## Background
Contract electronics manufacturers bond lenses, connectors and small housings with UV adhesive. Much of this is still done at hand benches, where dots vary and fumes escape. They need an enclosed inline glue dispensing machine that takes work from the machine before it, glues it and passes it on. We expect to build 200 a year. It is a middle-priced product: buyers compare offers, but also count stoppages.

## Goals
- Travel of 400 mm along the line, 400 mm across it and 60 mm in height, with 3 kg of dispensing and inspection equipment.
- 400 mm/s and 10 m/s² in plan; dots repeat within 0.05 mm.
- Work 60 to 350 mm wide, 1.6 to 5 mm thick and up to 4.5 kg, including the buyers' existing pallet of 290 x 230 x 5 mm.
- Purging, nozzle cleaning, and checks of shot weight, nozzle height and dot position, all without opening the cell.
- Adhesive and syringe changes by one operator at the front.

## Constraints
- Line height of 940 to 965 mm, and line signals, to IPC-SMEMA-9851.
- Floor space of 1,100 mm along the line and 1,400 mm deep, not counting the operator's screen in front or open covers. Mass up to 750 kg.
- 230 V single phase, 2.5 kW at most; air at 0.5 MPa; a 100 mm fume duct.
- Adhesive comes in 30 cc luer-lock syringes, pressed at up to 4 bar. Spilt glue must not reach the electrics.
- Nobody may reach moving axes while they are powered.
- The operator's monitor has a VESA 100 mount.
- The maker builds special machinery. The volume does not pay for press tools or plastic moulds, and its few fitters must be able to align a cell without optical instruments.

# The design

## What the work asks of the axes

The brief's 400 mm across the line sets the widest conveyor opening, so I let the rails open from 50 to 400 mm. The service station must also be in reach, and I put it in front of the fixed front rail, where no rail moves. A camera on the head, 67 mm behind the nozzle, has to see the test tile there. That puts the nozzle at y = -487, while the free rear edge of 400 mm work is at y = +39. The span is 526 mm, and I give Y 540 mm between its limit sensors.

The moving masses, including 3 kg of tooling, are estimates: 29.5 kg on Y, 10.7 kg on X and 5.2 kg on Z.

## Choosing the layout

| Choice | Alternative | Why it loses |
|---|---|---|
| Work stands still under a moving beam | Work moves across on a table | The conveyor would leave its neighbours' rails during each job, and 400 mm work moved by 400 mm sweeps 800 mm |
| Beam carried at both ends, 660 mm apart | Arm from the left track only | The overhang to the farthest nozzle place is 565 mm. The same section sags 16 x (565/660)³ = 10 times as much |
| Y driven on the left, guided on the right | A servo and screw on each side | It resists skewing better, but adds a drive and a squaring routine. One motor has force enough |
| Jet valve | Needle valve | Lifting 2 mm and returning at 10 m/s² takes 4 x √(0.002/10) = 57 ms per dot. The jet valve is rated at 1,500 shots a second |
| Cast base | Welded base | A weldment needs jigging and welding each time, and then the same stress relief and milling. 200 a year pays for a pattern |

## A base that sets the heights

The iron base carries the conveyor pads at 102 mm and the column tops at 348 mm above its feet, all on one piece. It bolts to a welded tube stand by four M12 screws from below. The columns are channels open to the side, and the walls have 1.2° of draft.

The beam is a 30 x 118 mm aluminium bar with pockets in its back. At a pocket its second moment is 3.72 million mm⁴. The 105 N head at mid-span bends it by 105 x 660³ / (48 x 69,000 x 3.72 million) = 0.0025 mm, without counting the X module's own stiffness. The head also hangs in front of the beam and twists it. What this does at the nozzle, 238 mm below the beam's middle, is still to be calculated.

## Drives, screws and guides

Thrust is 2π x torque x 0.9 / lead.

| Axis | Motor and screw | Continuous thrust | Needed |
|---|---|---|---|
| X | 1.27 Nm, 20 mm lead | 359 N | 10.7 x 10 = 107 N, about 120 N with drag |
| Y | 2.39 Nm, 20 mm lead | 676 N | 29.5 x 10 = 295 N, about 350 N with drag |
| Z | 0.64 Nm, 5 mm lead | 724 N | 5.2 x 2 x 9.8 = 102 N |

The motors' threefold peak torque is kept for the inertia of rotors and screws. At 400 mm/s the X and Y screws turn at 1,200 rpm, against the motors' 3,000. The longest free length of the Y screw is 624 mm, which allows 15.1 x 10⁷ x 13.5 / 624² = 5,200 rpm. Each screw is fixed at the motor's end and floats at the other, because the aluminium base grows faster with heat. Of these three axes only Z can fall, so only Z has a brake.

Driving on one side twists the beam's left joint. With the head far right the moment is 107 x 0.565 + 188 x 0.32 = 120 Nm. Four M5 screws hold 4 x 5,000 x 0.15 x 0.059 = 177 Nm by friction, and two dowels back them up. If the four guide blocks take the whole moment, each sees 120 / (4 x 0.029) = 1,030 N sideways.

X and Y share one extruded section, slider and set of bearing blocks. Covers lie over the screws and rails, and the slider's ears pass round them.

## Holding work of any width

Each rail has its own belt and stepper motor. The rear rail rides on two shafts and two Tr12 x 2 screws, tied by a toothed belt. These screws lock themselves, so the width needs no brake.

A pin stops the work, and an air cylinder presses it up under steel strips 7 mm above the belts. At the strips its top face is therefore at the same height, whatever its thickness; how far the push bows it between them must be worked out. The cylinder gives 0.5 x 491 mm² = 245 N, against 45 N of work. Its stroke is 30 mm: 5 mm work clamps at 26 mm and 1.6 mm work at 29.4 mm.

## Pieces, materials and processes

| Pieces | Material | Process, and what it asks |
|---|---|---|
| Base | cast iron | Sand cast, stress-relieved, milled, pads ground; draft and stock on the machined faces |
| Stand, upper frame | S235 tube, mostly 50 x 5 | Sawn, drilled in jigs, welded, powder coated |
| X, Y and guide bases | 6063-T6 | Extruded; underside, rail seats and shoulders milled |
| Beam, track plates | 6061-T6 | Ground flat bar, drilled or pocketed on the mill |
| Sliders, saddles, bearing blocks, Z base, housing and foot | 6061-T6 | Milled from block, anodised |
| Conveyor rails, pallet | 6061-T6 | Milled from tooling plate; the rails get 3 mm, 30° lead-ins |
| Doors, panels, hood, roof | DC01, 1.5 mm | Laser cut, folded and, on hood and roof, rolled; no press tools; edges brushed in the flat |
| Deck cover, clamp strips | stainless 304 | Laser cut; strip ends turned up |
| Belt tracks; purge cup | acetal | Sawn strip; turned |
| Hood window | acrylic | Laser cut |

Servos, screws, guides, valve, camera, height sensor, cylinders, cable chains, computer and switchgear are bought.

## Cables, air and glue

Most leads for beam and head rise in a duct at the rear left. They pass through a 78 mm chain to the beam and a 54 mm chain to the head. Waste from the nozzle cleaner falls to a catch jar behind the front door, ahead of the vacuum ejector. The holes used to clamp the base for milling are plugged, so that glue cannot drip through them into the electrical bay.

A cast rim 3 mm high runs along the deck's edges from column to column, and another round the 90 mm square cable way at the rear. On a plain deck a spill would run down to the electrics. The rims hold 0.6 m² x 3 mm = 1.8 litres, against 30 cc in a syringe. The nozzle stays 270 mm ahead of the cable way, so it cannot drip into it. In front of the base, the steel deck cover reaches to the corner posts. If it were only as wide as the service station, 64 mm on each side would lie open above the electrical bay. The hood switch's lead passes through it in a rubber grommet.

The emergency stop and the switches of the hood and all three doors act on one safety relay. It removes drive power, sets the Z brake and vents lift, stop pin and syringe.

## Building and servicing it

1. Weld the stand; fit feet, casters and the wired electrical plate; bolt on the base.
2. Fit conveyor and service station.
3. Dowel the left Y track to the base as master, and leave the right guide loose.
4. Fit the beam and run it from end to end. It draws the right guide parallel, and each screw is tightened as the beam passes. No optical instrument is needed.
5. Fit the X module and head, then upper frame, chains, skin, hood, roof and monitor.

The syringe cap comes off by a quarter turn. The valve leaves forward with its plate by two screws, while camera and height sensor stay as set.

The hood opens 95° on two 220 N gas springs. Open, they give 440 x 0.052 = 23 Nm against the hood's 17 Nm.

## Check against the brief

- **Travel:** met, 400 x 540 x 60 mm between limits. The stop pin suits the 290 mm pallet, however, and the nozzle reaches only 316 mm back from it. Longer work is not fully covered: it needs a second stop further along, and buyers have yet to name their longest work.
- **Speed, acceleration and 3 kg tooling:** speed is met, and thrust and the beam's left joint suffice by the sums above. Full acceleration is to be tested, for the side load on the left guide blocks and their M3 screws.
- **Repeatability of 0.05 mm:** to be tested, above all at the undriven right end.
- **Work size and load:** met for the pallet; for 60 and 350 mm work the cylinder's guides are to be tested. The conveyor takes 50 to 400 mm wide and 1.6 to 6 mm thick. The lift table ends 338 mm behind the front rail, so a post can stand near that work's rear edge. A table made for the pallet would end at 218 mm, and the rear 140 mm or so of thin work would sag. The posts are set by hand for each width. The middles of 350 mm work and of the table lie 60 mm behind the cylinder, which loads its guides with (45 + 24) x 0.06 = 4.1 Nm. Clamped evenly under both strips, the work takes the cylinder's full push there, and the guides bear 245 x 0.06 = 14.7 Nm. Where the strips bear unevenly, it can be more. Narrow work is worse: the middle of 60 mm work lies 116 - 31 = 85 mm ahead of the cylinder, which makes 245 x 0.085 = 21 Nm. The guides' rated moment must be compared with this before release.
- **Self-service:** met; nozzle, camera and height sensor all reach their stations.
- **Syringe change at the front:** met; at Y's front limit the syringe stands 600 - 522 = 78 mm behind the cell's front.
- **Line height:** met, 882 to 973 mm. At 965 mm the cell stands on about 145 mm of free M16 stud, so its sway is to be tested.
- **Line signals:** met, by isolated relay contacts for 36 V and 50 mA; the standard asks 30 V and 10 mA.
- **Floor space:** met, about 945 x 1,250 mm. The monitor pole and its cable keep the downstream machine about 95 mm off, so short work needs a link conveyor, which isn't in the model yet.
- **Mass:** estimated at 650 kg; to be weighed.
- **Power:** met. Rated outputs add up to 1,350 + 480 + 200 + 55 = 2,085 W, which leaves 415 W for losses. The axes' work takes only 350 x 0.4 + 120 x 0.4 + 102 x 0.25 = 214 W of their 1,350 W.
- **Air, syringe and VESA 100 mount:** met. The air set takes 1 MPa, the glue regulator gives up to 0.4 MPa to a 30 cc luer-lock barrel, and the monitor's neck has its M4 holes 100 mm apart.
- **Fume duct:** the fan's outlet fits; airflow to be tested.
- **Spilt glue:** met, by the rims, the plugs and the wide deck cover.
- **Guarding:** met for the head, missed for the rear rail. The rail ends 420 - 415 = 5 mm behind the ports, where it can catch a finger as the width motor moves it. Switched shutters must close the ports during width changes; the model has none. The belts' nips there need assessing too. The conveyor ports are slots 19 mm high, for a neighbour 95 mm off doesn't close them. The head comes within 420 - 284 = 136 mm of the right port, and ISO 13857 asks 120 mm behind a slot of up to 20 mm but 850 mm behind a higher one. That leaves 899 - 887 = 12 mm for parts on a 5 mm pallet, so the buyers' tallest parts must be checked against it. Beneath the work only 882 - 880 = 2 mm is free, so parts under it and the sag of thin, wide work must be checked too. The two lower doors have switches as well as locks, because a hand can reach up past the base from them. Emptying the catch jar therefore stops the cell.
- **Price:** not costed.
- **Stoppages:** not shown; the lives of belts, chains, screws and guides need working out.

One more weakness: let go low down, the hood falls shut onto its bumpers. It can strike a hand on the sill, so it needs a damper at its hinges. Its torque, for the hood's moment near shut, and its place there have yet to be worked out.

The model that follows doesn't have this damper or the ports' shutters yet, and its release waits for both.

design.py (build123d, millimetres) builds the pieces and their assembly, and ends with product, the parts list, where each made piece names the folder of its shop programs. Part 1 of 6:

FILE: design.py
"""Enclosed inline glue dispenser: an XYZ gantry with a jet valve over an edge-belt conveyor."""

import math
from collections import defaultdict
from functools import cache, wraps

from build123d import *


X, Y, Z = Vector(1, 0, 0), Vector(0, 1, 0), Vector(0, 0, 1)
CUT = Mode.SUBTRACT


def pairs(middle, half):
    return [middle - half, middle + half]


def row(first, pitch, count):
    return [first + pitch * k for k in range(count)]


def grid(xs, ys, zs):
    """Every point that the values on the three axes give; a single value stands for itself."""
    xs, ys, zs = ([v] if isinstance(v, (int, float)) else v for v in (xs, ys, zs))
    return [Vector(x, y, z) for x in xs for y in ys for z in zs]


# Metric screws: coarse pitch, clearance hole, counterbore; head diameter, head height and key
PITCH = {3: 0.5, 4: 0.7, 5: 0.8, 6: 1, 8: 1.25, 10: 1.5, 12: 1.75, 16: 2}
CLEAR = {3: 3.4, 4: 4.5, 5: 5.5, 6: 6.6, 8: 9, 12: 13.5}
SINK = {3: 6.5, 4: 8, 5: 10, 6: 11, 8: 15}
CAP_HEAD = {3: (5.5, 3, 2.5), 4: (7, 4, 3), 5: (8.5, 5, 4), 6: (10, 6, 5), 8: (13, 8, 6), 12: (18, 12, 10)}
BUTTON_HEAD = {3: (5.7, 1.65, 2), 4: (7.6, 2.2, 2.5), 5: (9.5, 2.75, 3), 6: (10.5, 3.3, 4)}
CLINCH = {3: (4.2, 6.3, 1.5), 4: (5.4, 7.9, 2), 5: (6.4, 8.7, 2)}  # self-clinching nuts: hole, body and its height
LEAD_IN, PRESS, BEARING_PRESS, SLIP = 0.5, 0.03, 0.02, 0.04
DOWEL, DOWEL_LENGTH, DOWEL_HOLE = 4, 10, 6
SLOT_WIDTH, SLOT_LENGTH = DOWEL + SLIP, DOWEL + 1  # the second dowel of each pair enters a slot
NIP = 0.3  # a fixed bearing stands proud of its seat, so that its cap clamps the outer rings

# Cabinet
HALF_WIDTH, TOP, SKIRT, OPENING = 420, 1610, 125, 342
HALF_DEPTH = 600
SKIN, CROWN = 1.5, 50
EDGE_BREAK, HAND_EDGE = 0.3, 80  # sheet metal too large to tumble is brushed in the flat; the break is drawn on the longer edges that a hand meets
TRIM_WIDTH, TRIM_FLAT, TRIM_DEPTH, TRIM_FOOT = HALF_WIDTH - OPENING, 26, 88, SKIRT + 2
DOOR_HALF, DOOR_DEPTH, DOOR_FOOT, DOOR_PIVOT, DOOR_SWING = OPENING - 3, 20, SKIRT + 3, 9, 95
FRONT_DOOR_TOP, REAR_SPLIT, REAR_DOOR_TOP = 676, 634, 1552
LATCH_X, LATCH_FRONT, LATCH_LOW, LATCH_HIGH, LATCH_DROP = -275, 450, 425, 1135, 40
AIR_WINDOW, AIR_DEPTH = ((12, 252), (112, 355)), 85
FASCIA_FOOT, SILL, SILL_SCREWS = 680, 877, grid((-268, -12, 18, 268), -565, 0)
CONTROLS = {"isolator": (-254, 72), "power": (-180, 74), "computer": (-103, 74), "gauge": (-28, 95),
            "regulator": (-28, 40), "test": (47, 74), "usb": (122, 75), "stop": (198, 72)}
PORT, VENTS = ((-400, 110), (880, 899)), ((-365, 420), (350, 315))  # conveyor port, too low for a hand (ISO 13857), and fan grilles in the sides
PORT_EDGE, PORT_TRAVEL, PORT_SCREWS = -90, 150, grid(0, (-70, -20), pairs(sum(PORT[1]) / 2, 62))  # the screws clear the rails' ends
FAN_HOLES = [(y, z) for vent in VENTS for y in pairs(vent[0], 52.5) for z in pairs(vent[1], 52.5)]
DOOR_STIFFENERS, STIFFENER, ISOLATOR_PEGS = (904, 1310), (300, 20, 36), 24
PANEL_SCREWS, PANEL_SCREW_X = (-400, 0, 400), 378

# Stand and upper frame
TUBE, TUBE_WALL, TUBE_R = 50, 5, 7.5
POST_X, POST_Y, CROSS_Y = OPENING + SKIN + TUBE / 2, 535, 480
FRAME_FOOT, STAND_TOP, FRAME_TOP = SKIRT + SKIN, 640, TOP - SKIN
INSIDE = POST_X - TUBE / 2
LOW_HINGES, HIGH_HINGES, LOW_KEEPER, HIGH_KEEPER = (250, 560), (760, 1500), 438, 1165
SILL_BLOCK, LOW_SWITCH, TRIM_SCREW, LEG_EARTH, PAIR = 910, 320, 1020, 612, 15
LEG_HOLES = [LEG_EARTH] + [z for middle in (*LOW_HINGES, LOW_KEEPER, LOW_SWITCH) for z in pairs(middle, PAIR)]
POST_HOLES = [TRIM_SCREW] + [z for middle in (*HIGH_HINGES, HIGH_KEEPER, SILL_BLOCK) for z in pairs(middle, PAIR)]
SPLICE_HOLES, PLATE = (-55, -25), 12
FOOT_AT, FOOT_STUD, CASTER_AT, CASTER_HOLES, BED_AT = (328, POST_Y), 180, (305, 420), 27, (298, 410)
FLOOR, FLOOR_SCREWS = FRAME_FOOT + TUBE, (-300, 300)
ROOF_BARS, ROOF_SCREWS = (180, 486), (-280, -160, 160, 280)
SOCKETS, SOCKET_Y, SOCKET_Z, SOCKET_SCREWS = {"line in": 117, "mains": 57, "air": -58, "line out": -119}, 556, 134, (-140, 140)
SOCKET_ROW, RAIL_HOLE_ROWS = SOCKET_Y - CROSS_Y - TUBE / 2, (-8, 8)
LINE_CUT_OUT, LINE_FLANGE, LINE_HOLES = 27, 2.4, grid((-14.3, 14.3), (-14.3, 14.3), 0)  # SMEMA: circular plastic connector, shell 17

# Earth studs of the skin, each in its own piece's coordinates, and the screws in the frame that their wires go to
DOOR_EARTH, SIDE_EARTH, ROOF_EARTH, FASCIA_EARTH = Vector(DOOR_HALF, 12, 0), Vector(0, 450, 540), Vector(290, 250, 0), Vector(OPENING, 35, 28)
SOCKET_EARTH = Vector(0, SOCKET_ROW, 0)
DOOR_EARTHS = {"front door": 640, "lower rear door": 602, "upper rear door": 665}
RAIL_EARTHS = [Vector(s * PANEL_SCREW_X, y, STAND_TOP - TUBE) for s, y in ((-1, PANEL_SCREWS[2]), (1, PANEL_SCREWS[2]), (-1, PANEL_SCREWS[0]))]
CHAIN_HANGER_Y = 185
TOP_EARTH = Vector(POST_X - 12, CHAIN_HANGER_Y, FRAME_TOP - TUBE)

# Hood, in its shut place about its hinge
HOOD_AXIS, HOOD_OPEN = Vector(0, -365, 1598), 95
HOOD_FRONT, HOOD_REAR, HOOD_TOP, HOOD_FOOT = -HALF_DEPTH - HOOD_AXIS.Y, 25, TOP - HOOD_AXIS.Z, SILL + 3 - HOOD_AXIS.Z
CHEEK, HINGE_X, HINGE_BAR, HINGE_SCREWS = 24, 222, HOOD_AXIS.Y + 33, -39.5
WINDOW = (230, (-620, -150))
WINDOW_STUDS = [(x, z) for x in (-150, 0, 150) for z in (-632, -138)] + [(x, -385) for x in (-242, 242)]
HOOD_EARTH, HOOD_MAGNET = Vector(268, -6, HOOD_TOP), Vector(328, HOOD_FRONT, -703)
HOOD_TUBE, HOOD_TUBE_HOLES = (15, 10), (-170, -55, 55, 170)
DOUBLER = (4, 80, 150)  # its thickness, and its reach below the strut's head and back from the front
HANDLE_HOLES = [(x, -675) for x in (-60, 60)]
HOOD_LIP = 20  # the fold along the hood's foot
STRIKER = (3, 28, 24, 15)  # its thickness, its reach in from the cheek, its width, and its foot on the skin
STRUT_X, STRUT_FOOT, STRUT_HEAD = 310, Vector(0, -410, 1565), Vector(0, HOOD_FRONT + 13, -135)
STRUT_SEAT, STRUT_SCREWS = STRUT_X + 11, (-455, -425)

# On and under the roof
EXHAUST_Y, EXHAUST_HALF, EXHAUST_SPAN, EXHAUST_HEIGHT, EXHAUST_AXIS = 365, 138, 135, 210, 85
EXHAUST_SCREWS, EXHAUST_FEET, EXHAUST_FAN_FEET = grid((-82, 82), 0, 32), grid((-105, 105), (-85, 85), 0), grid((-78, 78), (-45, 45), 0)
EXHAUST_INLET, BAFFLE_SCREWS = -55, grid((-58, 58), 0, EXHAUST_AXIS) + [Z * (EXHAUST_AXIS + 58)]
TOWER_AT, TOWER_HOLES = (290, 450), grid((-20, 20), 0, 0)
LAMP_Y, LAMP_SCREWS = -280, (-220, 220)
SHELF_AT, SHELF_HALF, SHELF_DEPTH, SHELF_DROP = Vector(180, -250, FRAME_TOP), 124, 150, 154
SHELF_SCREWS = grid(pairs(0, SHELF_HALF + 12), (25, 125), 0)
CONTROLLER_AT, CONTROLLER_FEET, REGULATOR_AT, REGULATOR_FEET = Vector(-40, 2, 2 - SHELF_DROP), grid((-45, 45), (25, 105), 0), Vector(75, 50, 2 - SHELF_DROP), grid((-14, 14), 0, 0)

# Base casting, from its feet
BASE_HALF, BASE_DECK, BASE_WALL, BASE_PAD, BASE_DRAFT = (395, 505), 98, 24, 102, 1.2
BASE_RIM = (6, 3)  # width and height; it stays 1 below the pads, so that the mill passes over it
COLUMN_X, COLUMNS_Y, COLUMN_TOP = (283, 389), ((-499, -386), (330, 499)), 348
DECK, BASE_HOLES = STAND_TOP + BASE_PAD, grid((-190, 190), (-140, 140), BASE_DECK)

# Linear modules: x along the travel from the motor's end, z up from the underside
MODULE_HALF, MODULE_FLOOR, MODULE_WALL, MODULE_SIDE, MODULE_TOP = 55, 8, 8, 48, 75
GUIDE_HALF, GUIDE_WALL, GUIDE_LENGTH = 36, 7, 1000
COVER, COVER_HALF, GUIDE_COVER_HALF, CAP, CAP_HOLES = 2, 46, 33, 5, (13, 41)
WING, EAR_TOP, EAR, EAR_HOLES, SLIDER_HALF = (50, 60), 83, 10, pairs(0, 38), 50
INNER_EAR_HOLE = -14  # takes the left saddle's rear screws, where a driver passes the beam
SCREW_Z, RAIL_Y, BLOCK_TOP, BLOCK_X = 41, 30, 24, 29
MOTOR_PLATE, COUPLING_AT, BEARING_BLOCK, RAIL_START = 105, 108, (150, 172), 175
RIB, WAY_HEIGHT = (5, 2), 5.5  # a rail's shoulder, and the way that a block leaves over it
BUFFER, BUFFER_SEATS, BUFFER_Y, IDLE_BLOCK, COVER_SCREWS = (15, 25), (17, 4), 34, 16, 16
FLOAT = 0.3  # each way at a screw's far end, as its aluminium base grows faster with heat
STROKE_START = BEARING_BLOCK[1] - BUFFER_SEATS[0] + BUFFER[1] + SLIDER_HALF
BALL_NUT_HOLES, BEARING_CAP_HOLES = ((-12.5, 12.5), (-13, 13)), ((-16, 16), (-15, 15))
BLOCK_FEET, MODULE_FEET = (-39, -28, 28, 39), (-42, 42)
X_LENGTH, X_NOW, X_END, X_MOUNTS, X_DOWELS = 777, 358, 640, (125, 300, 500, 750), (75, 760)
Y_LENGTH, Y_NOW, Y_END, Y_SUPPORT, Y_DOWELS = 999, 549, 780, 950, (190, 880)
X_RAIL, Y_RAIL = (525, 20), (660, 30)  # length and first hole
LEAD, Z_LEAD = 20, 5
SENSOR_SPOT, SENSOR_HEIGHT, SENSOR_GAP, OVERRUN = 14, 7, 1, 5
FLAG, FLAG_SCREWS = (7, 20, BLOCK_TOP - MODULE_FLOOR - SENSOR_HEIGHT - SENSOR_GAP), grid(0, (-15, 15), 0)

# Gantry
TRACK_X, TRACK_HALF, TRACK_PLATE, GUIDE_X = 336, (56, 505), 10, 324
TRACK_Z = STAND_TOP + COLUMN_TOP + TRACK_PLATE
TRACK_BOLTS = [(x, y) for x in (-38, 38) for y0, y1 in COLUMNS_Y for y in (y0 + 12, y1 - 12)]
TRACK_DOWELS = (COLUMNS_Y[0][0] + 12, COLUMNS_Y[1][1] - 12)
TRACK_MOUNTS, GUIDE_FEET, GUIDE_RAIL, GUIDE_POSTS, POST_FEET = (-340, -20, 290), (-20, 20), (-340, 780), (-470, 470), (-21, 21)
Y_ORIGIN, X_ORIGIN = Vector(-TRACK_X, 499, TRACK_Z), Vector(-406, -25, 1156)
BEAM_SETBACK = 40  # the beam stands behind the middle of the Y slider, so that the nozzle reaches the rear edge of the widest work
BEAM_Y = Y_ORIGIN.Y - Y_NOW + BEAM_SETBACK
SADDLE, SADDLE_SPAN, SADDLE_LEFT, SADDLE_RIGHT = 12, (-90, 55), (-61, 194), 48
SADDLE_Z = TRACK_Z + EAR_TOP
BEAM_DEPTH, BEAM_FOOT, BEAM_TOP = 30, SADDLE_Z + SADDLE, X_ORIGIN.Z + MODULE_HALF
BEAM_BOLTS_LEFT, BEAM_BOLTS_RIGHT, SADDLE_DOWELS = (-40, 28, 100, 170), (-32, 36), (-22, 185)
TRAY_SPAN, TRAY_SCREWS = (-300, 150), (-230, -60, 60)

# Cable chains: the angle of each link from the straight run on
LINK, LINK_HEIGHT = 36, 34
X_CHAIN_WIDTH, X_CHAIN_START = 54, Vector(-225, 35, BEAM_TOP + LINK_HEIGHT / 2)
X_CHAIN_LYING, X_CHAIN_ANGLES = 11, (22, 50, 80, 112, 140, 158, 167, 172, 174, 176, 177, 178)
Y_CHAIN_WIDTH, Y_CHAIN_START = 78, Vector(-353, BEAM_Y - 32, BEAM_TOP + LINK_HEIGHT / 2)
Y_CHAIN_LYING, Y_CHAIN_ANGLES = 1, (0, 0, 0, 25, 65, 110, 145, *[157] * 9)
CHAIN_FOOT, CHAIN_HOLES = 32, 12

# Head, about the middle of the X slider's ears
HEAD = X_ORIGIN + X * X_NOW - Y * EAR_TOP
HEAD_PLATE, HEAD_HALF, CARRIAGE_TOP = 10, 44, 241
Z_BASE, Z_SCREW_Y, Z_BLOCK_TOP, Z_FRONT = (-132, 112), -50, -33, -66
Z_HOUSING, Z_STEP, Z_FOOT, Z_RAIL, Z_NOW, Z_SLIDER_HALF, Z_BLOCK = 44, 63, -118, (-112, 150), -28, 36, 18.5
Z_RANGE, Z_OVERRUN, Z_HOME_AT, Z_BUFFER = (-40, 24), 2, 17, (10, 20)
Z_FLOAT = 0.5  # each way at the Z screw's lower end, as housing and foot are both dowelled
Z_BLOCK_SINK = 6  # the screws' tips stay clear of the bottoms of the blocks' threads
Z_BASE_SCREWS = grid((-14, 14), 0, 18) + grid((-37, 37), 0, 98)
Z_HOUSING_SCREWS, Z_FOOT_SCREWS = grid((-23, 23), 0, (54, 84)), grid((-20, 20), 0, -125)
Z_HOUSING_DOWELS, Z_FOOT_DOWELS, TOOL_DOWELS, BRACKET_DOWELS = grid((-23, 23), 0, 69), grid((-30, 30), 0, -125), grid((-38, 38), 0, Z_NOW), grid((-21.5, 21.5), 0, -145)
Z_CAP_HOLES, Z_NUT_HOLES = grid((-12.5, 12.5), (-10.5, 10.5), 0), grid((-11.3, 11.3), (-11.3, 11.3), 0)
Z_FLAG_AT, Z_FLAG_THICK = Z_NOW + Z_BLOCK, -Z_BLOCK_TOP - 2 * HEAD_PLATE - SENSOR_HEIGHT - SENSOR_GAP
Z_FLAG_SCREWS, Z_HOME_SCREWS = grid((-11, 11), 0, Z_FLAG_AT), grid(30, (-59, -49), Z_NOW + Z_SLIDER_HALF)
Z_SENSORS = grid(0, 0, [Z_FLAG_AT + end + s * (FLAG[0] - Z_OVERRUN - SENSOR_SPOT) for end, s in zip(Z_RANGE, (-1, 1))])
Z_HOME, Z_BUFFERS = Vector(30, -58, 68), (-23, 26)
TOOL_SCREWS, BRACKET_SCREWS, CAMERA_SCREWS = grid((-30, 30), 0, pairs(Z_NOW, Z_BLOCK)), grid((-21.5, 21.5), 0, (-170, -120)), grid(0, 0, (-155, -135))
TOOL_FACE, VALVE_FACE, VALVE_MOUNT, NOZZLE = Z_FRONT - HEAD_PLATE, -120, -172, Vector(0, -158, -242)
BRACKET_FACE, VALVE_PLATE_SCREWS, VALVE_PLATE_DOWELS = VALVE_FACE + 8, grid((-21.5, 21.5), 0, VALVE_MOUNT), grid((-21.5, 21.5), 0, -192)
LASER_SCREWS, SYRINGE_AT, CAMERA_Y = grid(0, -100, (-186, -154)), Vector(0, -188, -214), -91
ARM_SCREWS = grid((-40, 0), 0, 200)

# Conveyor, from the top of its belts
BELT_TOP, BELT, FRONT_RAIL, PALLET = 882, 1.5, -359, (290, 230, 5)
RAIL_HALF, RAIL_THICK, RAIL_SPAN, RAIL_GAP = 415, 12, (-44, 7), PALLET[1] + 2
RAIL_LEAD_IN, STRIP_LEAD_IN = (3, 30), (15, 15)  # length across or along, and angle: IPC-SMEMA-9851
WIDTHS, LIFT, POST_DROP, STOP_STROKE, WIDTH_HOME = (50, 400), 30, 24, 10, 79
IDLER, PULLEY, PULLEY_AT = 20, 30, (-208, -69)
FEED, FEED_RATIO = 600, math.pi * (PULLEY + BELT) / 360
IDLERS = [(x, -BELT - IDLER / 2) for x in (-402, 402)] + [(x, -2 * BELT - 1.5 * IDLER) for x in pairs(PULLEY_AT[0], (PULLEY + IDLER) / 2 + BELT)]
BELT_TRACK_SCREWS, STRIP_SCREWS, TABS = row(-345, 230, 4), (-390, -165, -75, 15, 105, 195, 390), slice(2, 6)
EYES, EYE_Z, STOP_X, STOP_Z = (-360, 100, 360), -36, PALLET[0] / 2 + 4.2, -36
STATION_X, STATION_HALF, STATION_BAR, STAND, STAND_Y = 252, 18, 12, 20, (FRONT_RAIL - RAIL_THICK - 20, 105)
SHAFT_Z, LEAD_SCREW_Z, STATION_TOP, RAIL_SCREWS = 820, 786, 860, grid((-10, 10), 0, 850)
STATION_PADS, STATION_BOLTS, WIDTH_MOTOR_Y, WIDTH_CARRIAGE = (-250, 40), (-15, 15), 181, 40
LIFT_AT, LIFT_BOLTS, LIFT_TABLE = Vector(0, FRONT_RAIL + RAIL_GAP / 2, DECK), grid((-30, 30), (-24, 24), 0), 806
TABLE, POST_MAGNET, LIFT_POSTS, TABLE_SCREWS = (80, (-102, 222), 6), 6, grid((-68, 68), (-65, 65), 0), grid((-32, 0, 32), 0, 0)
WIDTH_PULLEY, WIDTH_BELT, ROLLER, BELT_SLOPES = 26, 2, 20, (33, 2.5)
TENSION_SCREWS, TENSION_PLATE, TENSION_TRAVEL = grid((-10, 10), 0, 838), 3, 12

# Service station under the deck cover
DECK_SHEET, SETTER_HEIGHT = 3, 50
HOOD_LEAD = Vector(OPENING - 45, -532)  # where the hood switch's lead passes through the deck cover
DECK_COVER = SILL - SKIN - DECK_SHEET
SERVICE_Z, SERVICE_POSTS, COVER_POSTS = 822, grid((-150, 110), (-480, -400), 0), grid((-172, 220), (-490, -410), 0)
SERVICE = {"cup": (154, -435), "scale": (43, -420), "vacuum": (-30, -415), "probe": (-72, -415), "tile": (-118, -420)}

# Electrical bay
BAY, BAY_HEIGHT, BAY_FEET, BAY_EAR = Vector(0, -230, FLOOR + 2), 455, (-250, 0, 250), -205
SERVO_DRIVES, STEPPER_DRIVES, DRIVE_Z = row(-270, 62, 3), row(-85, 46, 3), 335
BOARD_THICK, BOARD_CORNER, BOARD_ROW, BOARD_HEADER = 1.6, 3, 42, Vector(0, -8)
BOARD_POLES = row(-55, 5.08, 10) + row(55, -5.08, 10)[::-1]
BOARD_AT, BOARD, BOARD_HOLES, FILTER_AT = Vector(135, 0, DRIVE_Z), (160, 100), grid((-75, 0, 75), (-45, 45), 0), Vector(270, 0, DRIVE_Z)
DIN_Z, DIN_SCREWS, DUCT_Z, DUCT_SCREWS = 110, (-280, 20, 280), 205, (-250, 250)
COMPUTER_AT, COMPUTER_FEET = Vector(110, 60, FLOOR + 2), grid((-160, 160), (-80, 80), 0)
MANIFOLD_AT, MANIFOLD_FEET = Vector(-200, 300, FLOOR + 2), grid((-52, 52), 0, 0)
DUMP_AT, DUMP_FEET = MANIFOLD_AT + Y * 80, grid((-16, 16), 0, 0)
JAR_AT, JAR_PORTS = Vector(SOCKET_SCREWS[0], -CROSS_Y - TUBE / 2, STAND_TOP - TUBE / 2), (Vector(0, -40, -70), Vector(35, -35, -98))

# Monitor arm
POLE, POLE_AT, POLE_SPAN, POLE_BRACKET, POLE_SCREWS = 42, Vector(HALF_WIDTH + 33, -450, 0), (615, 1180), 22, (-22, 22)
POLE_WALL, BACKING, TIE, TIES = 3, 20, 5, (530, 1115)
ARM_LENGTH, ARM_ANGLE, ARM_Z, ARM_HEIGHT, PIVOT_HEIGHT = 433, -85, 716, 44, 40
COLLAR, THRUST_WASHER = (64, 19), 2
TRAY_ANGLE, TRAY_HOLES, NECK, TRAY = -57, grid((-12, 12), (-12, 12), 0), 6, 3
MONITOR, MONITOR_AT, MONITOR_TILT = (406, 315), Vector(0, 162, 250), 3


# ---------------------------------------------------------------- Sketches and features

PIECES, MAKERS, THREADS = {}, {}, []
SKETCH_PLANES = {tuple(X): Plane.YZ, tuple(Y): Plane.XZ, tuple(Z): Plane.XY}


def span(size):
    """From and to; a single size stands for minus and plus."""
    return (-size, size) if isinstance(size, (int, float)) else tuple(sorted(size))


def outline(corners):
    """A sketch through corners (u, v), or (u, v, radius) where one is rounded."""
    points, ends = [Vector(*corner[:2]) for corner in corners], []
    for k, corner in enumerate(corners):
        here, radius = points[k], corner[2] if len(corner) > 2 else 0
        back, on = (points[k - 1] - here).normalized(), (points[(k + 1) % len(points)] - here).normalized()
        half = math.radians(back.get_angle(on)) / 2
        reach = radius / math.tan(half)
        crest = here + (back + on).normalized() * (radius / math.sin(half) - radius) if radius else None
        ends.append((here + back * reach, crest, here + on * reach))
    with BuildSketch() as sketch:
        with BuildLine():
            for k, (start, crest, end) in enumerate(ends):
                if (start - ends[k - 1][2]).length > 1e-6:
                    Line(ends[k - 1][2], start)
                if crest is not None:
                    ThreePointArc(start, crest, end)
        make_face()
    return sketch.sketch


def rect(us, vs, radius=0):
    (u0, u1), (v0, v1) = span(us), span(vs)
    return outline([(u0, v0, radius), (u1, v0, radius), (u1, v1, radius), (u0, v1, radius)])


def discs(d, centres=((0, 0),)):
    with BuildSketch() as sketch:
        with Locations(*centres):
            Circle(d / 2)
    return sketch.sketch


def repeated(sketch, centres):
    return Sketch([Pos(u, v) * face for u, v in centres for face in sketch.faces()])


def mirrored(corners):
    """The corners of a right half, and back along the left."""
    return corners + [(-corner[0], *corner[1:]) for corner in reversed(corners)]


def beside(corners, thickness, radius, closed=False):
    """Both faces of a bent strip that lies on the left of corners; a corner's own radius is that of its inside."""
    points, near, far = [Vector(*corner[:2]) for corner in corners], [], []
    for k, here in enumerate(points):
        come = here - points[k - 1] if k or closed else points[1] - here
        go = points[(k + 1) % len(points)] - here if k < len(points) - 1 or closed else come
        come, go = come.normalized(), go.normalized()
        across = here + Z.cross(come + go) * (thickness / (1 + come.dot(go)))
        turn, inside = come.cross(go).Z, corners[k][2] if len(corners[k]) > 2 else radius
        radii = (0, 0) if abs(turn) < 1e-9 else (inside + thickness, inside)[::1 if turn > 0 else -1]
        near.append((here.X, here.Y, radii[0]))
        far.append((across.X, across.Y, radii[1]))
    return near, far


def strip(corners, thickness=SKIN):
    """The section of folded sheet, with an inside radius of one thickness."""
    near, far = beside(corners, thickness, thickness)
    return outline(near + far[::-1])


def pad(sketch, along, reach, mode=Mode.ADD):
    """Extrudes a sketch along X (sketched in y, z), Y (in x, z) or Z (in x, y)."""
    start, end = span(reach)
    extrude(Pos(along * start) * (SKETCH_PLANES[tuple(along)] * sketch), amount=end - start, dir=along, mode=mode)


def block(xs, ys, zs, mode=Mode.ADD):
    pad(rect(xs, ys), Z, zs, mode)


def break_edges(sheet):
    """Breaks the long cut edges of a sheet piece on both sides; its holes are left as they are drawn."""
    normals = defaultdict(list)
    for face in sheet.faces():
        for edge in face.edges():
            if edge.length > HAND_EDGE and not edge.is_closed:
                normals[edge].append(face.normal_at(edge @ 0.5))
    chamfer([edge for edge, (one, other) in normals.items() if abs(one.dot(other)) < 0.01], EDGE_BREAK)


def turned(profile, at=Pos(), mode=Mode.ADD):
    """Revolves a profile of (radius, z) about the Z of a place."""
    revolve(at * (Plane.XZ * outline(profile)), Axis(Plane(at).origin, Plane(at).z_dir), mode=mode)


def facing(point, out):
    """The place at a point whose Z looks along out."""
    return Location(Plane(origin=point, z_dir=out))


def rods(d, points, out, length, mode=Mode.ADD):
    with Locations(*[facing(point, out) for point in points]):
        Cylinder(d / 2, length, align=(Align.CENTER, Align.CENTER, Align.MIN), mode=mode)


def drill(d, points, out, depth):
    """Holes into a face that looks along out."""
    rods(d, points, -out, depth, CUT)


def thread(d, points, way, length, pitch=None, male=False):
    for point in points:
        start = Vector(point)
        THREADS.append({"male": male, "d": d, "pitch": pitch or PITCH[d], "from": list(start), "to": list(start + way * length)})


def tap(d, points, out, depth, blind=False, pitch=None):
    """Tapped holes; a blind one is drilled three pitches deeper than its thread."""
    drill(d, points, out, depth)
    if blind:
        drill(d - PITCH[d], points, out, depth + 3 * PITCH[d])
    thread(d, points, -out, depth, pitch)


def clinch_holes(d, points, out, depth):
    drill(CLINCH[d][0], points, out, depth)


def dowel_holes(points, out, depth=DOWEL_HOLE):
    drill(DOWEL, points, out, depth)


def hole_and_slot(points, out, depth=DOWEL_HOLE, length=SLOT_LENGTH):
    """For two dowels of another piece: the hole sets the place, and the slot, which points at it, the direction."""
    first, second = points
    dowel_holes([first], out, depth)
    with BuildSketch() as slot:
        SlotOverall(length, SLOT_WIDTH)
    extrude(Plane(origin=second, x_dir=second - first, z_dir=out) * slot.sketch, amount=depth, dir=-out, mode=CUT)


def counterbore(screw, points, out, depth, sink):
    drill(CLEAR[screw], points, out, depth)
    drill(SINK[screw], points, out, sink)


def seat(d, point, out, depth):
    """A bored seat with its lead-in."""
    turned([(0, 0), (d / 2 + LEAD_IN, 0), (d / 2, -LEAD_IN), (d / 2, -depth), (0, -depth)], facing(point, out), CUT)


def moved(points, by):
    return [Vector(point) + by for point in points]


def piece(name, **entry):
    """Lists a piece, and with it the threads that its function cuts."""
    def listed(make):
        @wraps(make)
        @cache
        def built():
            THREADS.clear()
            part = make()
            built.threads = list(THREADS)
            if THREADS:
                PIECES[name]["threads"] = built.threads
            return part
        PIECES[name], MAKERS[name], built.title, built.entry = entry, built, name, entry
        return built
    return listed


def made(name, material, finish):
    return piece(name, folder=name.lower().replace(" ", "_").replace("/", ""), material=material, finish=finish)


def bought(name, sold_as, grams, finish, material="steel"):
    return piece(name, bought=sold_as, grams=grams, finish=finish, material=material)


SHEET, GALVANISED, STEEL, STAINLESS = "steel DC01", "galvanised steel DX51D", "mild steel S235", "stainless steel 304"
ALUMINIUM, EXTRUDED, ALUMINIUM_SHEET, ACETAL = "aluminium 6061-T6", "aluminium 6063-T6", "aluminium 5052-H32", "acetal (POM)"
DARK, WHITE, BLACK = "#38393b paint", "#dddbd3 paint", "#1b1c1e paint"
ANODISED, BLACK_ANODISED, ZINC, BRIGHT = "anodised aluminium", "#1d1e20 anodised aluminium", "zinc steel", "stainless steel"
BLACK_PLASTIC, GREY_PLASTIC, WHITE_PLASTIC = "#1d1d20 plastic", "#b9bcbf plastic", "#ecebe2 plastic"


# ---------------------------------------------------------------- Standard parts

def hexagon(flats):
    with BuildSketch() as sketch:
        RegularPolygon(flats / 2, 6, major_radius=False)
    return sketch.sketch


def make_screw(d, length, head):
    """A socket screw: head is its side's profile."""
    tip, top = min(0.12 * d, 0.6), head[-1][1]
    with BuildPart() as p:
        turned([(0, -length), (d / 2 - tip, -length), (d / 2, tip - length), (d / 2, 0), *head, (0, top)])
        pad(hexagon(CAP_HEAD[d][2] if top == d else BUTTON_HEAD[d][2]), Z, (0.45 * top, top), CUT)
    return p.part


@cache
def cap(d, length):
    across, high, _ = CAP_HEAD[d]
    head = [(across / 2, 0), (across / 2, 0.9 * high), (across / 2 - 0.1 * high, high)]
    return piece(f"Cap screw M{d}x{length}", bought=f"ISO4762 M{d}x{length}")(lambda: make_screw(d, length, head))


@cache
def button(d, length):
    across, high, _ = BUTTON_HEAD[d]
    head = [(across / 2, 0), (across / 2, 0.15 * high), (0.45 * across, 0.4 * high), (0.22 * across, high)]
    return piece(f"Button screw M{d}x{length}", bought=f"ISO7380 M{d}x{length}", finish=BRIGHT)(lambda: make_screw(d, length, head))


@cache
def set_screw(d, length):
    def make_set_screw():
        with BuildPart() as p:
            turned([(0, -length), (0.38 * d, -length), (d / 2, 0.12 * d - length), (d / 2, 0), (0, 0)])
            pad(hexagon(d / 2), Z, (-0.39 * length, 0), CUT)
        return p.part
    return piece(f"Set screw M{d}x{length}", bought=f"ISO4026 M{d}x{length}")(make_set_screw)


@cache
def clinch_nut(d):
    def make_clinch_nut():
        shank, body, height = CLINCH[d]
        with BuildPart() as p:
            turned([(d / 2, -0.9), (shank / 2, -0.9), (shank / 2, 0), (body / 2, 0), (body / 2, height), (d / 2, height)])
        return p.part
    return piece(f"Clinch nut M{d}", bought=f"CLINCH M{d}", finish=ZINC)(make_clinch_nut)


def hexagon_nut(d, flats, height):
    with BuildPart() as p:
        pad(hexagon(flats), Z, (0, height))
        drill(d, [Z * height], Z, height)
    return p.part


@piece("Nut M4", bought="ISO4032 M4", finish=ZINC)
def make_nut_m4():
    return hexagon_nut(4, 7, 3.2)


@piece("Foot nut", bought="ISO4032 M16", finish=ZINC)
def make_foot_nut():
    return hexagon_nut(16, 24, 14.8)


@piece("Stud", bought="STUD M4x10", finish=ZINC)
def make_stud():
    with BuildPart() as p:
        turned([(0, 0), (2, 0), (2, 9.5), (1.55, 10), (0, 10)])
    return p.part


@piece("Dowel", bought="ISO2338 4x10")
def make_dowel():
    with BuildPart() as p:
        turned([(0, 0), (DOWEL / 2 - 0.4, 0), (DOWEL / 2, 0.4), (DOWEL / 2, DOWEL_LENGTH - 0.4), (DOWEL / 2 - 0.4, DOWEL_LENGTH), (0, DOWEL_LENGTH)])
    return p.part


def ring(bore, outside, width):
    with BuildPart() as p:
        turned([(bore / 2, 0), (outside / 2, 0), (outside / 2, width), (bore / 2, width)])
    return p.part


@piece("Washer M4", bought="ISO7089 M4", finish=ZINC)
def make_washer_m4():
    return ring(4.3, 9, 0.8)


def bearing(number, sold_as, bore, race, outside, width):
    """The inner and the outer ring of a ball bearing."""
    entry = {"bought": sold_as, "material": "steel", "finish": BRIGHT}
    return (piece(f"Bearing {number} inner ring", **entry)(lambda: ring(bore, race, width)),
            piece(f"Bearing {number} outer ring", **entry)(lambda: ring(race + 0.1, outside, width)))


BEARING_7001 = bearing(7001, "angular contact bearing 7001 12x28x8", 12, 17.1, 28, 8)
BEARING_708 = bearing(708, "angular contact bearing 708 8x22x7", 8, 12.5, 22, 7)
BEARING_6000 = bearing(6000, "BEARING 6000", 10, 15.1, 26, 8)
BEARING_608 = bearing(608, "BEARING 608", 8, 12.5, 22, 7)
BEARING_626 = bearing(626, "BEARING 626", 6, 10.1, 19, 6)


def circlip(d, groove, thick):
    @bought(f"Circlip {d}", f"circlip DIN 471 {d} x {thick}", round(d * thick / 30, 1), BRIGHT)
    def make_circlip():
        with BuildPart() as p:
            turned([(groove / 2, 0), (0.7 * d, 0), (0.7 * d, thick), (groove / 2, thick)])
            Box(d, d / 8, thick, align=(Align.MIN, Align.CENTER, Align.MIN), mode=CUT)
        return p.part
    return make_circlip


CIRCLIP_6, CIRCLIP_10 = circlip(6, 5.7, 0.7), circlip(10, 9.6, 1)


@bought("Panel nut", "panel nut M22 x 1.5", 4, BLACK_PLASTIC, "PA6")
def make_panel_nut():
    with BuildPart() as p:
        pad(hexagon(27), Z, (0, 5))
        tap(22, [Z * 5], Z, 5, pitch=1.5)
    return p.part


def panel_barrel(length):
    """The M22 barrel of a panel device, behind its bezel at z = 0."""
    rods(22, [(0, 0, 0)], -Z, 14)
    rods(19, [Z * -14], -Z, length - 14)
    thread(22, [(0, 0, 0)], -Z, 14, 1.5, male=True)


# ---------------------------------------------------------------- Stand, upper frame and base

def tube(along, reach, sides=(TUBE, TUBE), wall=TUBE_WALL):
    radius = wall * TUBE_R / TUBE_WALL
    pad(rect(sides[0] / 2, sides[1] / 2, radius), along, reach)
    pad(rect(sides[0] / 2 - wall, sides[1] / 2 - wall, radius - wall), along, reach, CUT)


@made("Leg", STEEL, WHITE)
def make_leg():
    with BuildPart() as p:
        tube(Z, (0, STAND_TOP - FRAME_FOOT))
        tap(5, grid(-TUBE / 2, 0, [z - FRAME_FOOT for z in LEG_HOLES]), -X, TUBE_WALL)
        tap(5, grid(TUBE / 2, 0, [STAND_TOP - FRAME_FOOT + z for z in SPLICE_HOLES]), X, TUBE_WALL)
    return p.part


@made("Stand side rail", STEEL, WHITE)
def make_stand_side_rail():
    with BuildPart() as p:
        tube(Y, POST_Y - TUBE / 2)
        tap(5, grid(0, FLOOR_SCREWS, TUBE / 2), Z, TUBE_WALL)
        tap(5, grid(PANEL_SCREW_X - POST_X, PANEL_SCREWS, -TUBE / 2), -Z, TUBE_WALL)
        tap(5, grid(-TUBE / 2, pairs(0, BAY_EAR), 0), -X, TUBE_WALL)
    return p.part


@made("Stand cross rail", STEEL, WHITE)
def make_stand_cross_rail():
    with BuildPart() as p:
        tube(X, INSIDE)
        tap(5, grid(SOCKET_SCREWS, TUBE / 2, RAIL_HOLE_ROWS), Y, TUBE_WALL)
    return p.part


@made("Foot plate", STEEL, WHITE)
def make_foot_plate():
    """About the foot's axis, its underside at z = 0."""
    caster = Vector(*CASTER_AT) - Vector(*FOOT_AT)
    with BuildPart() as p:
        pad(rect((-66, 32), (-158, 25), 6), Z, (0, PLATE))
        tap(16, [(0, 0, PLATE)], Z, PLATE)
        tap(6, moved(grid(pairs(0, CASTER_HOLES), pairs(0, CASTER_HOLES), PLATE), caster), Z, PLATE)
    return p.part


@made("Bed plate", STEEL, WHITE)
def make_bed_plate():
    with BuildPart() as p:
        pad(rect((-45, INSIDE - BED_AT[0]), (-45, CROSS_Y - TUBE / 2 - BED_AT[1]), 6), Z, (0, PLATE))
        drill(CLEAR[12], [(0, 0, PLATE)], Z, PLATE)
    return p.part


@bought("Foot", "levelling foot M16 x 180, 88 mm pad, 15 kN", 640, "chrome")
def make_foot():
    """With all of its plate's thread in use, it raises the belts to 973; IPC-SMEMA-9851 asks 940 to 965."""
    with BuildPart() as p:
        turned([(0, 0), (42, 0), (44, 4), (44, 10), (16, 24), (0, 24)])
        pad(hexagon(22), Z, (24, 38))
        rods(16, [Z * 38], Z, FOOT_STUD)
        thread(16, [Z * 38], Z, FOOT_STUD, male=True)
    return p.part


@bought("Caster", "swivel caster 75 mm, 250 kg", 750, BLACK)
def make_caster():
    with BuildPart() as p:
        pad(rect(35, 35, 6), Z, (-4, 0))
        rods(54, [Z * -4], -Z, 14)
        pad(outline([(-20, -18), (20, -18), (-8, -80, 8), (-32, -80, 8)]), X, 19)
        rods(75, [(-15, -20, -68)], X, 30)
        drill(CLEAR[6], grid(pairs(0, CASTER_HOLES), pairs(0, CASTER_HOLES), 0), Z, 4)
    return p.part


@made("Post", STEEL, WHITE)
def make_post():
    with BuildPart() as p:
        tube(Z, (0, FRAME_TOP - TUBE - STAND_TOP))
        tap(5, grid(-TUBE / 2, 0, [z - STAND_TOP for z in POST_HOLES]), -X, TUBE_WALL)
    return p.part


@made("Splice plate", STEEL, WHITE)
def make_splice_plate():
    with BuildPart() as p:
        pad(rect(18, 70, 4), X, (0, 6))
        drill(CLEAR[5], grid(6, 0, SPLICE_HOLES), X, 6)
    return p.part


@made("Top rail", STEEL, WHITE)
def make_top_rail():
    """The same on both sides, so its holes are mirrored about its middle."""
    with BuildPart() as p:
        tube(Y, HALF_DEPTH - CROWN - 2)
        tap(5, grid(PANEL_SCREW_X - POST_X, PANEL_SCREWS, TUBE / 2), Z, TUBE_WALL)
        tap(5, grid(-TUBE / 2, [s * y for y in STRUT_SCREWS for s in (-1, 1)], -12), -X, TUBE_WALL)
        tap(5, grid((-12, 12), pairs(0, CHAIN_HANGER_Y), -TUBE / 2), -Z, TUBE_WALL)
    return p.part


@made("Roof bar", STEEL, WHITE)
def make_roof_bar():
    with BuildPart() as p:
        tube(X, INSIDE)
        tap(5, grid(ROOF_SCREWS, 0, TUBE / 2), Z, TUBE_WALL)
    return p.part


HINGE_TUBE, HINGE_PAD = (30, 60), (60, 20, 15)
HINGE_BAR_AT = Vector(0, HINGE_BAR + HINGE_TUBE[0] / 2, FRAME_TOP - HINGE_TUBE[1] / 2)
HINGE_BOLTS = grid([s * HINGE_X + x for s in (-1, 1) for x in (-15, 15)], HINGE_BAR, HOOD_AXIS.Z + HINGE_SCREWS)
EARTH_SCREW = Vector(268, HINGE_BAR, 1562)


@made("Hinge bar", STEEL, WHITE)
def make_hinge_bar():
    with BuildPart() as p:
        tube(X, INSIDE, HINGE_TUBE)
        tap(5, grid(ROOF_SCREWS, 0, HINGE_TUBE[1] / 2), Z, TUBE_WALL)
        tap(5, moved(HINGE_BOLTS + [EARTH_SCREW], -HINGE_BAR_AT), -Y, TUBE_WALL)
    return p.part


@made("Hinge pad", STEEL, WHITE)
def make_hinge_pad():  # flush with the bar's front and fillet welded at its ends and back, it backs a hinge's foot against the struts
    length, depth, height = HINGE_PAD
    with BuildPart() as p:
        block(length / 2, (0, depth), (-height, 0))
    return p.part


def base_pads():
    """The machined pads on the deck: middle, half sizes."""
    return ([((s * STATION_X, y), (28, 22)) for s in (-1, 1) for y in STATION_PADS] + [((LIFT_AT.X, LIFT_AT.Y), (52, 40))]
            + [((post.X, post.Y), (15, 15)) for post in SERVICE_POSTS])


def drafted(sketch, level, height, mode=Mode.ADD):
    """Rises or sinks from a level, narrowing by the draft."""
    for face in sketch.faces():
        extrude(Pos(0, 0, level) * face, amount=abs(height), dir=Z * math.copysign(1, height), taper=BASE_DRAFT, mode=mode)


def base_casting(stock=0):
    """The base as it is poured, with stock on its feet, pads and columns. It parts at the top of the deck."""
    rise, cell = COLUMN_TOP - BASE_DECK, ((2 * BASE_HALF[0] - BASE_WALL) / 3, (2 * BASE_HALF[1] - BASE_WALL) / 4)
    spread = round(rise * math.tan(math.radians(BASE_DRAFT)), 1)
    inner, outer = COLUMN_X[0] - spread, COLUMN_X[1] + spread
    with BuildPart() as p:
        drafted(rect(*BASE_HALF, 12), BASE_DECK, 10 - BASE_DECK)
        pocket = rect((cell[0] - BASE_WALL) / 2, (cell[1] - BASE_WALL) / 2, 20)
        drafted(repeated(pocket, [(i * cell[0], j * cell[1]) for i in (-1, 0, 1) for j in (-1.5, -0.5, 0.5, 1.5)]), 10, BASE_DECK - BASE_WALL - 10, CUT)
        drafted(discs(56, [(i * BED_AT[0], j * BED_AT[1]) for i in (-1, 1) for j in (-1, 1)]), BASE_DECK - BASE_WALL, BASE_WALL - BASE_DECK - stock)
        for s in (-1, 1):
            for front, rear in COLUMNS_Y:  # each column is a channel, open to the side
                y0, y1, wall = front - spread, rear + spread, BASE_WALL + 2 * spread
                channel = [(inner, y0, 14), (outer, y0, 14), (outer, y0 + wall, 14), (inner + wall, y0 + wall, 8),
                           (inner + wall, y1 - wall, 8), (outer, y1 - wall, 14), (outer, y1, 14), (inner, y1, 14)]
                drafted(outline([(s * x, y, r) for x, y, r in channel[::s]]), BASE_DECK, rise + stock)
        for middle, half in base_pads():
            drafted(repeated(rect(*half, 8), [middle]), BASE_DECK, BASE_PAD - BASE_DECK + stock)
        (wide, high), way = BASE_RIM, [(0, cell[1] * 1.5)]
        for s in (-1, 1):  # rims from column to column keep spilt glue on the deck
            drafted(rect(COLUMN_X[0] + BASE_WALL, (s * (BASE_HALF[1] - 2 - wide), s * (BASE_HALF[1] - 2)), 2), BASE_DECK, high)
            drafted(rect((s * (BASE_HALF[0] - 2 - wide), s * (BASE_HALF[0] - 2)), (COLUMNS_Y[0][1] - 12, COLUMNS_Y[1][0] + 12), 2), BASE_DECK, high)
        drafted(repeated(rect(45 + wide, 45 + wide, 20 + wide), way), BASE_DECK, high)
        drafted(repeated(rect(45, 45, 20), way), BASE_DECK - BASE_WALL, BASE_WALL + high, CUT)  # cable way
    return p.part


@made("Base", "cast iron", WHITE)
def make_base():
    with BuildPart() as p:
        add(base_casting())
        drill(CLEAR[8], BASE_HOLES, Z, BASE_WALL)  # they hold it down for milling, and are then plugged
        dowel_holes(grid(-TRACK_X, TRACK_DOWELS, COLUMN_TOP), Z)
        tap(12, grid(pairs(0, BED_AT[0]), pairs(0, BED_AT[1]), 0), -Z, 24, blind=True)
        tap(6, [(s * TRACK_X + x, y, COLUMN_TOP) for s in (-1, 1) for x, y in TRACK_BOLTS], Z, 15, blind=True)
        tap(5, grid([s * STATION_X + x for s in (-1, 1) for x in STATION_BOLTS], STATION_PADS, BASE_PAD), Z, 12, blind=True)
        tap(6, moved(LIFT_BOLTS, LIFT_AT - Z * STAND_TOP) + moved(SERVICE_POSTS, Z * BASE_PAD), Z, 12, blind=True)
    return p.part


@bought("Base plug", "rubber blanking plug for a 9 mm hole", 1, "black rubber", "rubber")
def make_base_plug():  # keeps spilt glue out of the electrical bay
    with BuildPart() as p:
        turned([(0, -8), (4, -8), (CLEAR[8] / 2, -7), (CLEAR[8] / 2, 0), (7, 0), (7, 2, 1), (0, 2)])
    return p.part


# ---------------------------------------------------------------- Skin

FACET = TRIM_WIDTH - TRIM_FLAT
TRIM_SECTION = [(0, TRIM_DEPTH), (0, 0), (TRIM_FLAT, 0), (TRIM_WIDTH, FACET), (TRIM_WIDTH, TRIM_DEPTH)]


def over_crown(stretch):
    """What lies above the crown's underside, on a face whose length is stretch times its depth."""
    with BuildSketch() as sketch:
        add(rect((-10 * stretch, CROWN * stretch), (TOP - CROWN, TOP)))
        with Locations((CROWN * stretch, TOP - CROWN)):
            Ellipse((CROWN - SKIN) * stretch, CROWN - SKIN, mode=CUT)
    return sketch.sketch

@made("Right trim", SHEET, WHITE)
def make_right_trim():
    """Front right and rear left, about its inner front corner."""
    facet = Plane(origin=(TRIM_FLAT, 0, 0), x_dir=(1, 1, 0), z_dir=(1, -1, 0))
    bend_end = 2 * SKIN * math.tan(math.radians(22.5))
    with BuildPart() as p:
        pad(strip(TRIM_SECTION), Z, (TRIM_FOOT, FRAME_TOP))
        break_edges(p)
        pad(over_crown(1), X, (0, SKIN), CUT)
        extrude(facet * over_crown(math.sqrt(2)), amount=-SKIN, mode=CUT)
        front = facet.from_local_coords((bend_end, 0, -SKIN)), facet.from_local_coords((bend_end, 0, 0))
        pad(outline([(0, 0), (TRIM_FLAT, 0), (front[1].X, front[1].Y), (front[0].X, front[0].Y), (front[0].X, 2 * SKIN), (0, 2 * SKIN)]), Z, (TOP - CROWN, TOP), CUT)
        drill(CLEAR[5], grid(0, HALF_DEPTH - POST_Y, LEG_HOLES + POST_HOLES), -X, SKIN)
    return p.part


@made("Left trim", SHEET, WHITE)
def make_left_trim():
    return mirror(make_right_trim(), Plane.YZ)


@made("Right crown", SHEET, WHITE)
def make_right_crown():
    """The rolled strip that closes a trim's top; z = 0 is where the curve starts."""
    with BuildPart() as blank:
        pad(outline([(0, 0), (0, CROWN, CROWN), (TRIM_DEPTH, CROWN), (TRIM_DEPTH, 0)]), X, (0, TRIM_WIDTH))
        pad(outline(TRIM_SECTION), Z, (0, CROWN), Mode.INTERSECT)
    with BuildPart() as p:
        thicken([*blank.faces().filter_by(GeomType.CYLINDER), blank.faces().sort_by(Axis.Z)[-1]], amount=-SKIN)
    return p.part


@made("Left crown", SHEET, WHITE)
def make_left_crown():
    return mirror(make_right_crown(), Plane.YZ)


POLE_BOLTS = grid(0, [POLE_AT.Y + y for y in POLE_SCREWS], (POLE_SPAN[0] + POLE_BRACKET / 2, POLE_SPAN[1] - POLE_BRACKET / 2))
POLE_CABLE_WAY = Vector(0, POLE_AT.Y + 60, 560)


def side_panel():
    """The right side, its outer face at x = 0."""
    half, r = HALF_DEPTH - TRIM_DEPTH - 1, CLEAR[4] / 2
    slot = rect((PORT_SCREWS[0].Y - r, PORT_SCREWS[-1].Y + PORT_TRAVEL + r), r, r)
    with BuildPart() as p:
        pad(strip([(-55, SKIRT), (0, SKIRT), (0, TOP), (-TRIM_WIDTH, TOP)]), Y, half - 2 * SKIN)
        pad(strip([(-20, -half), (0, -half), (0, half), (-20, half)]), Z, (SKIRT + 2 * SKIN, TOP - 2 * SKIN))
        pad(rect(*PORT, 5), X, (-SKIN, 0), CUT)
        break_edges(p)
        pad(repeated(rect(2.5, 13, 2.5), [(y, z) for vent in VENTS for y in row(vent[0] - 90, 12, 16) for z in row(vent[1] - 30, 30, 3)]), X, (-SKIN, 0), CUT)
        pad(discs(CLEAR[4], FAN_HOLES), X, (-SKIN, 0), CUT)
        pad(repeated(slot, [(0, screw.Z) for screw in PORT_SCREWS[:2]]), X, (-SKIN, 0), CUT)
        drill(4, [SIDE_EARTH], X, SKIN)
        drill(CLEAR[5], grid(PANEL_SCREW_X - HALF_WIDTH, PANEL_SCREWS, (FRAME_FOOT, TOP)), Z, SKIN)
    return p.part


@made("Right side panel", SHEET, WHITE)
def make_right_side_panel():
    with BuildPart() as p:
        add(side_panel())
        drill(CLEAR[6], POLE_BOLTS, X, SKIN)
        drill(22.3, [POLE_CABLE_WAY], X, SKIN)
    return p.part


@made("Left side panel", SHEET, WHITE)
def make_left_side_panel():
    return mirror(side_panel(), Plane.YZ)


@bought("Gland", "split cable gland M22 x 1.5, grips 9 mm", 14, BLACK_PLASTIC, "PA6")
def make_gland():
    with BuildPart() as p:
        pad(hexagon(26), Z, (0, 5))
        turned([(0, 5), (11, 5), (11, 18, 4), (0, 18)])
        panel_barrel(15)
        drill(9.2, [Z * 18], Z, 33)
    return p.part


@bought("Tube grommet", "rubber grommet 12 x 7", 1, "black rubber", "rubber")
def make_tube_grommet():
    with BuildPart() as p:
        turned([(3.5, 2), (8, 2), (8, 0), (6, 0), (6, -SKIN), (8, -SKIN), (8, -SKIN - 2), (3.5, -SKIN - 2)])
    return p.part


@made("Port cover", SHEET, BLACK)
def make_port_cover():  # closes the port behind the rear rail, and slides back for work of the greatest width
    with BuildPart() as p:
        pad(rect((PORT_EDGE, PORT[0][1] + 15), pairs(sum(PORT[1]) / 2, 72), 5), X, (0, SKIN))
        clinch_holes(4, PORT_SCREWS, -X, SKIN)
    return p.part


@bought("Thumb screw", "knurled thumb screw DIN 464 M4 x 6", 8, BRIGHT)
def make_thumb_screw():
    with BuildPart() as p:
        turned([(0, -6), (1.6, -6), (2, -5.6), (2, 0), (4, 0), (4, 6), (8, 6), (8, 9.5, 0.5), (0, 9.5)])
        thread(4, [(0, 0, 0)], -Z, 6, male=True)
    return p.part


@bought("Bay fan", "filter fan 120 x 38, 24 V 5 W", 280, BLACK_PLASTIC, "PBT")
def make_bay_fan():  # a pair before the electrical plate and a pair behind it; the left ones blow in and the right ones out
    with BuildPart() as p:
        pad(rect(60, 60, 6), Z, (0, 38))
        drill(112, [Z * 38], Z, 38)
        rods(46, [Z * 4], Z, 34)
        with Locations(Z * 36), PolarLocations(0, 2, angular_range=180):
            Box(116, 6, 4)
        with Locations(Z * 19), PolarLocations(36, 7):
            Box(34, 30, 1.5, rotation=(35, 0, 0))
        tap(4, grid((-52.5, 52.5), (-52.5, 52.5), 0), -Z, 10)
    return p.part


ROOF_BOLTS = grid(ROOF_SCREWS, (HINGE_BAR_AT.Y, *ROOF_BARS), 0)


@made("Roof", SHEET, DARK)
def make_roof():
    """Its top at z = 0."""
    with BuildPart() as p:
        pad(strip([(HALF_DEPTH, REAR_DOOR_TOP + 3 - TOP), (HALF_DEPTH, 0, CROWN - SKIN), (HINGE_BAR - 3, 0)]), X, OPENING - 0.5)
        break_edges(p)
        drill(CLEAR[5], ROOF_BOLTS, Z, SKIN)
        drill(CLEAR[4], moved(EXHAUST_FEET, Y * EXHAUST_Y) + moved(TOWER_HOLES, Vector(*TOWER_AT)) + grid(LAMP_SCREWS, LAMP_Y, 0)
              + moved(SHELF_SCREWS, SHELF_AT - Z * FRAME_TOP), Z, SKIN)
        drill(100, [(0, EXHAUST_Y - 90, 0)], Z, SKIN)
        drill(14, [(*TOWER_AT, 0)], Z, SKIN)
        drill(4, [ROOF_EARTH], Z, SKIN)
    return p.part


@made("Exhaust base", SHEET, DARK)
def make_exhaust_base():
    half = EXHAUST_SPAN - SKIN
    with BuildPart() as p:
        pad(strip([(-half, 45), (-half, 0), (half, 0), (half, 45)], 2), X, 118)
        pad(rect(68, (16, 50)), Y, (half - 2, half), CUT)
        pad(rect(50, (-122, -62), 10), Z, (0, 2), CUT)
        clinch_holes(4, EXHAUST_FEET, -Z, 2)
        drill(4, EXHAUST_FAN_FEET, -Z, 2)
        for s in (-1, 1):
            clinch_holes(4, moved(EXHAUST_SCREWS, Y * s * half), Y * s, 2)
    return p.part


@made("Exhaust shell", SHEET, DARK)
def make_exhaust_shell():
    """Rear and sides of the fan's housing."""
    w, d = EXHAUST_HALF, EXHAUST_SPAN
    with BuildPart() as p:
        pad(strip([(w, SKIN - d), (w, d, 16), (-w, d, 16), (-w, SKIN - d)]), Z, (0, EXHAUST_HEIGHT - SKIN))
        pad(rect(64, (10, 192), 64), Y, (d - SKIN, d), CUT)
        pad(outline([(-d, EXHAUST_HEIGHT), (-d, EXHAUST_HEIGHT - 6), (6 - d, EXHAUST_HEIGHT)]), X, w, CUT)  # clears the lid's bend
        drill(CLEAR[4], moved(EXHAUST_SCREWS, Y * d), Y, SKIN)
    return p.part


@made("Exhaust lid", SHEET, DARK)
def make_exhaust_lid():
    """Front and top of the fan's housing."""
    w, d = EXHAUST_HALF, EXHAUST_SPAN
    with BuildPart() as p:
        pad(strip([(d, EXHAUST_HEIGHT), (-d, EXHAUST_HEIGHT), (-d, 0)]), X, w)
        pad(outline(mirrored([(w, -d), (w, d, 16 + SKIN)])), Z, (0, EXHAUST_HEIGHT), Mode.INTERSECT)
        break_edges(p)
        drill(CLEAR[4], moved(EXHAUST_SCREWS, Y * -d), -Y, SKIN)
    return p.part


@made("Exhaust baffle", SHEET, DARK)
def make_exhaust_baffle():  # parts the housing at the fan's inlet, so that it draws from the chamber only
    with BuildPart() as p:
        pad(rect(EXHAUST_HALF - SKIN - 0.5, (2.5, EXHAUST_HEIGHT - SKIN - 0.5), 2), Y, (-SKIN, 0))
        drill(90, [Z * EXHAUST_AXIS], Y, SKIN)
        pad(rect(12, (17, EXHAUST_AXIS), 4), Y, (-SKIN, 0), CUT)  # room for the fan's lead
        drill(CLEAR[4], BAFFLE_SCREWS, Y, SKIN)
    return p.part


@bought("Exhaust fan", "inline duct fan 100 mm, 230 V 30 W", 1400, WHITE_PLASTIC, "PP")
def make_exhaust_fan():
    at = facing(Z * (EXHAUST_AXIS - 2), Y)
    with BuildPart() as p:
        pad(rect(86, 54, 6), Z, (0, 3))
        block(30, 45, (3, 22))
        turned([(0, EXHAUST_INLET), (70, EXHAUST_INLET), (70, 105), (61, 130), (61, 150), (48, 160), (48, 185), (0, 185)], at)
        turned([(0, EXHAUST_INLET), (45, EXHAUST_INLET), (45, 185), (0, 185)], at, CUT)
        turned([(0, 60), (22, 60), (22, 135), (10, 148), (0, 148)], at)
        with Locations(at * Pos(0, 0, 115)), PolarLocations(33, 5):
            Box(30, 30, 2, rotation=(35, 0, 0))
        drill(CLEAR[4], moved(EXHAUST_FAN_FEET, Z * 3), Z, 3)
        tap(4, moved(BAFFLE_SCREWS, Vector(0, EXHAUST_INLET, -2)), -Y, 10)
    return p.part


TOWER, TOWER_POLE, TOWER_TIER = "signal tower 50 mm, three LED tiers, 24 V 4 W", 150, 45


@bought("Tower base", TOWER, 260, GREY_PLASTIC, "ABS")
def make_tower_base():
    with BuildPart() as p:
        turned([(6, 0), (30, 0), (30, 10), (11, 16), (11, 95), (25, 105), (25, TOWER_POLE), (0, TOWER_POLE), (0, 100), (6, 100)])
        tap(4, TOWER_HOLES, -Z, 10)
    return p.part


def tower_tier():
    with BuildPart() as p:
        turned([(0, 0), (25, 0), (25, TOWER_TIER - 3), (23, TOWER_TIER), (0, TOWER_TIER)])
    return p.part


TOWER_TIERS = [bought(f"{colour} tier", TOWER, 45, f"{finish} plastic", "PC")(tower_tier) for colour, finish in (("Green", "#1f9d55"), ("Amber", "#f08a1c"), ("Red", "#c8281e"))]


@bought("Lamp", "LED bar lamp 500 mm, 24 V 10 W", 300, WHITE_PLASTIC, "aluminium")
def make_lamp():
    with BuildPart() as p:
        pad(outline([(-15, 0), (15, 0), (15, -24, 10), (-15, -24, 10)]), X, 250)
        tap(4, grid(LAMP_SCREWS, 0, 0), Z, 8)
    return p.part


@made("Shelf", SHEET, "#8d9194 paint")
def make_shelf():
    w = SHELF_HALF
    with BuildPart() as p:
        pad(strip([(-w - 24, -2), (-w, -2), (-w, -SHELF_DROP), (w, -SHELF_DROP), (w, -2), (w + 24, -2)], 2), Y, (0, SHELF_DEPTH))
        pad(strip([(-3, -SHELF_DROP - 12), (-3, -SHELF_DROP), (0, -SHELF_DROP)], 2), X, w - 6)  # front lip
        clinch_holes(4, SHELF_SCREWS, Z, 2)
        drill(CLEAR[4], moved(CONTROLLER_FEET, CONTROLLER_AT) + moved(REGULATOR_FEET, REGULATOR_AT), Z, 2)
    return p.part
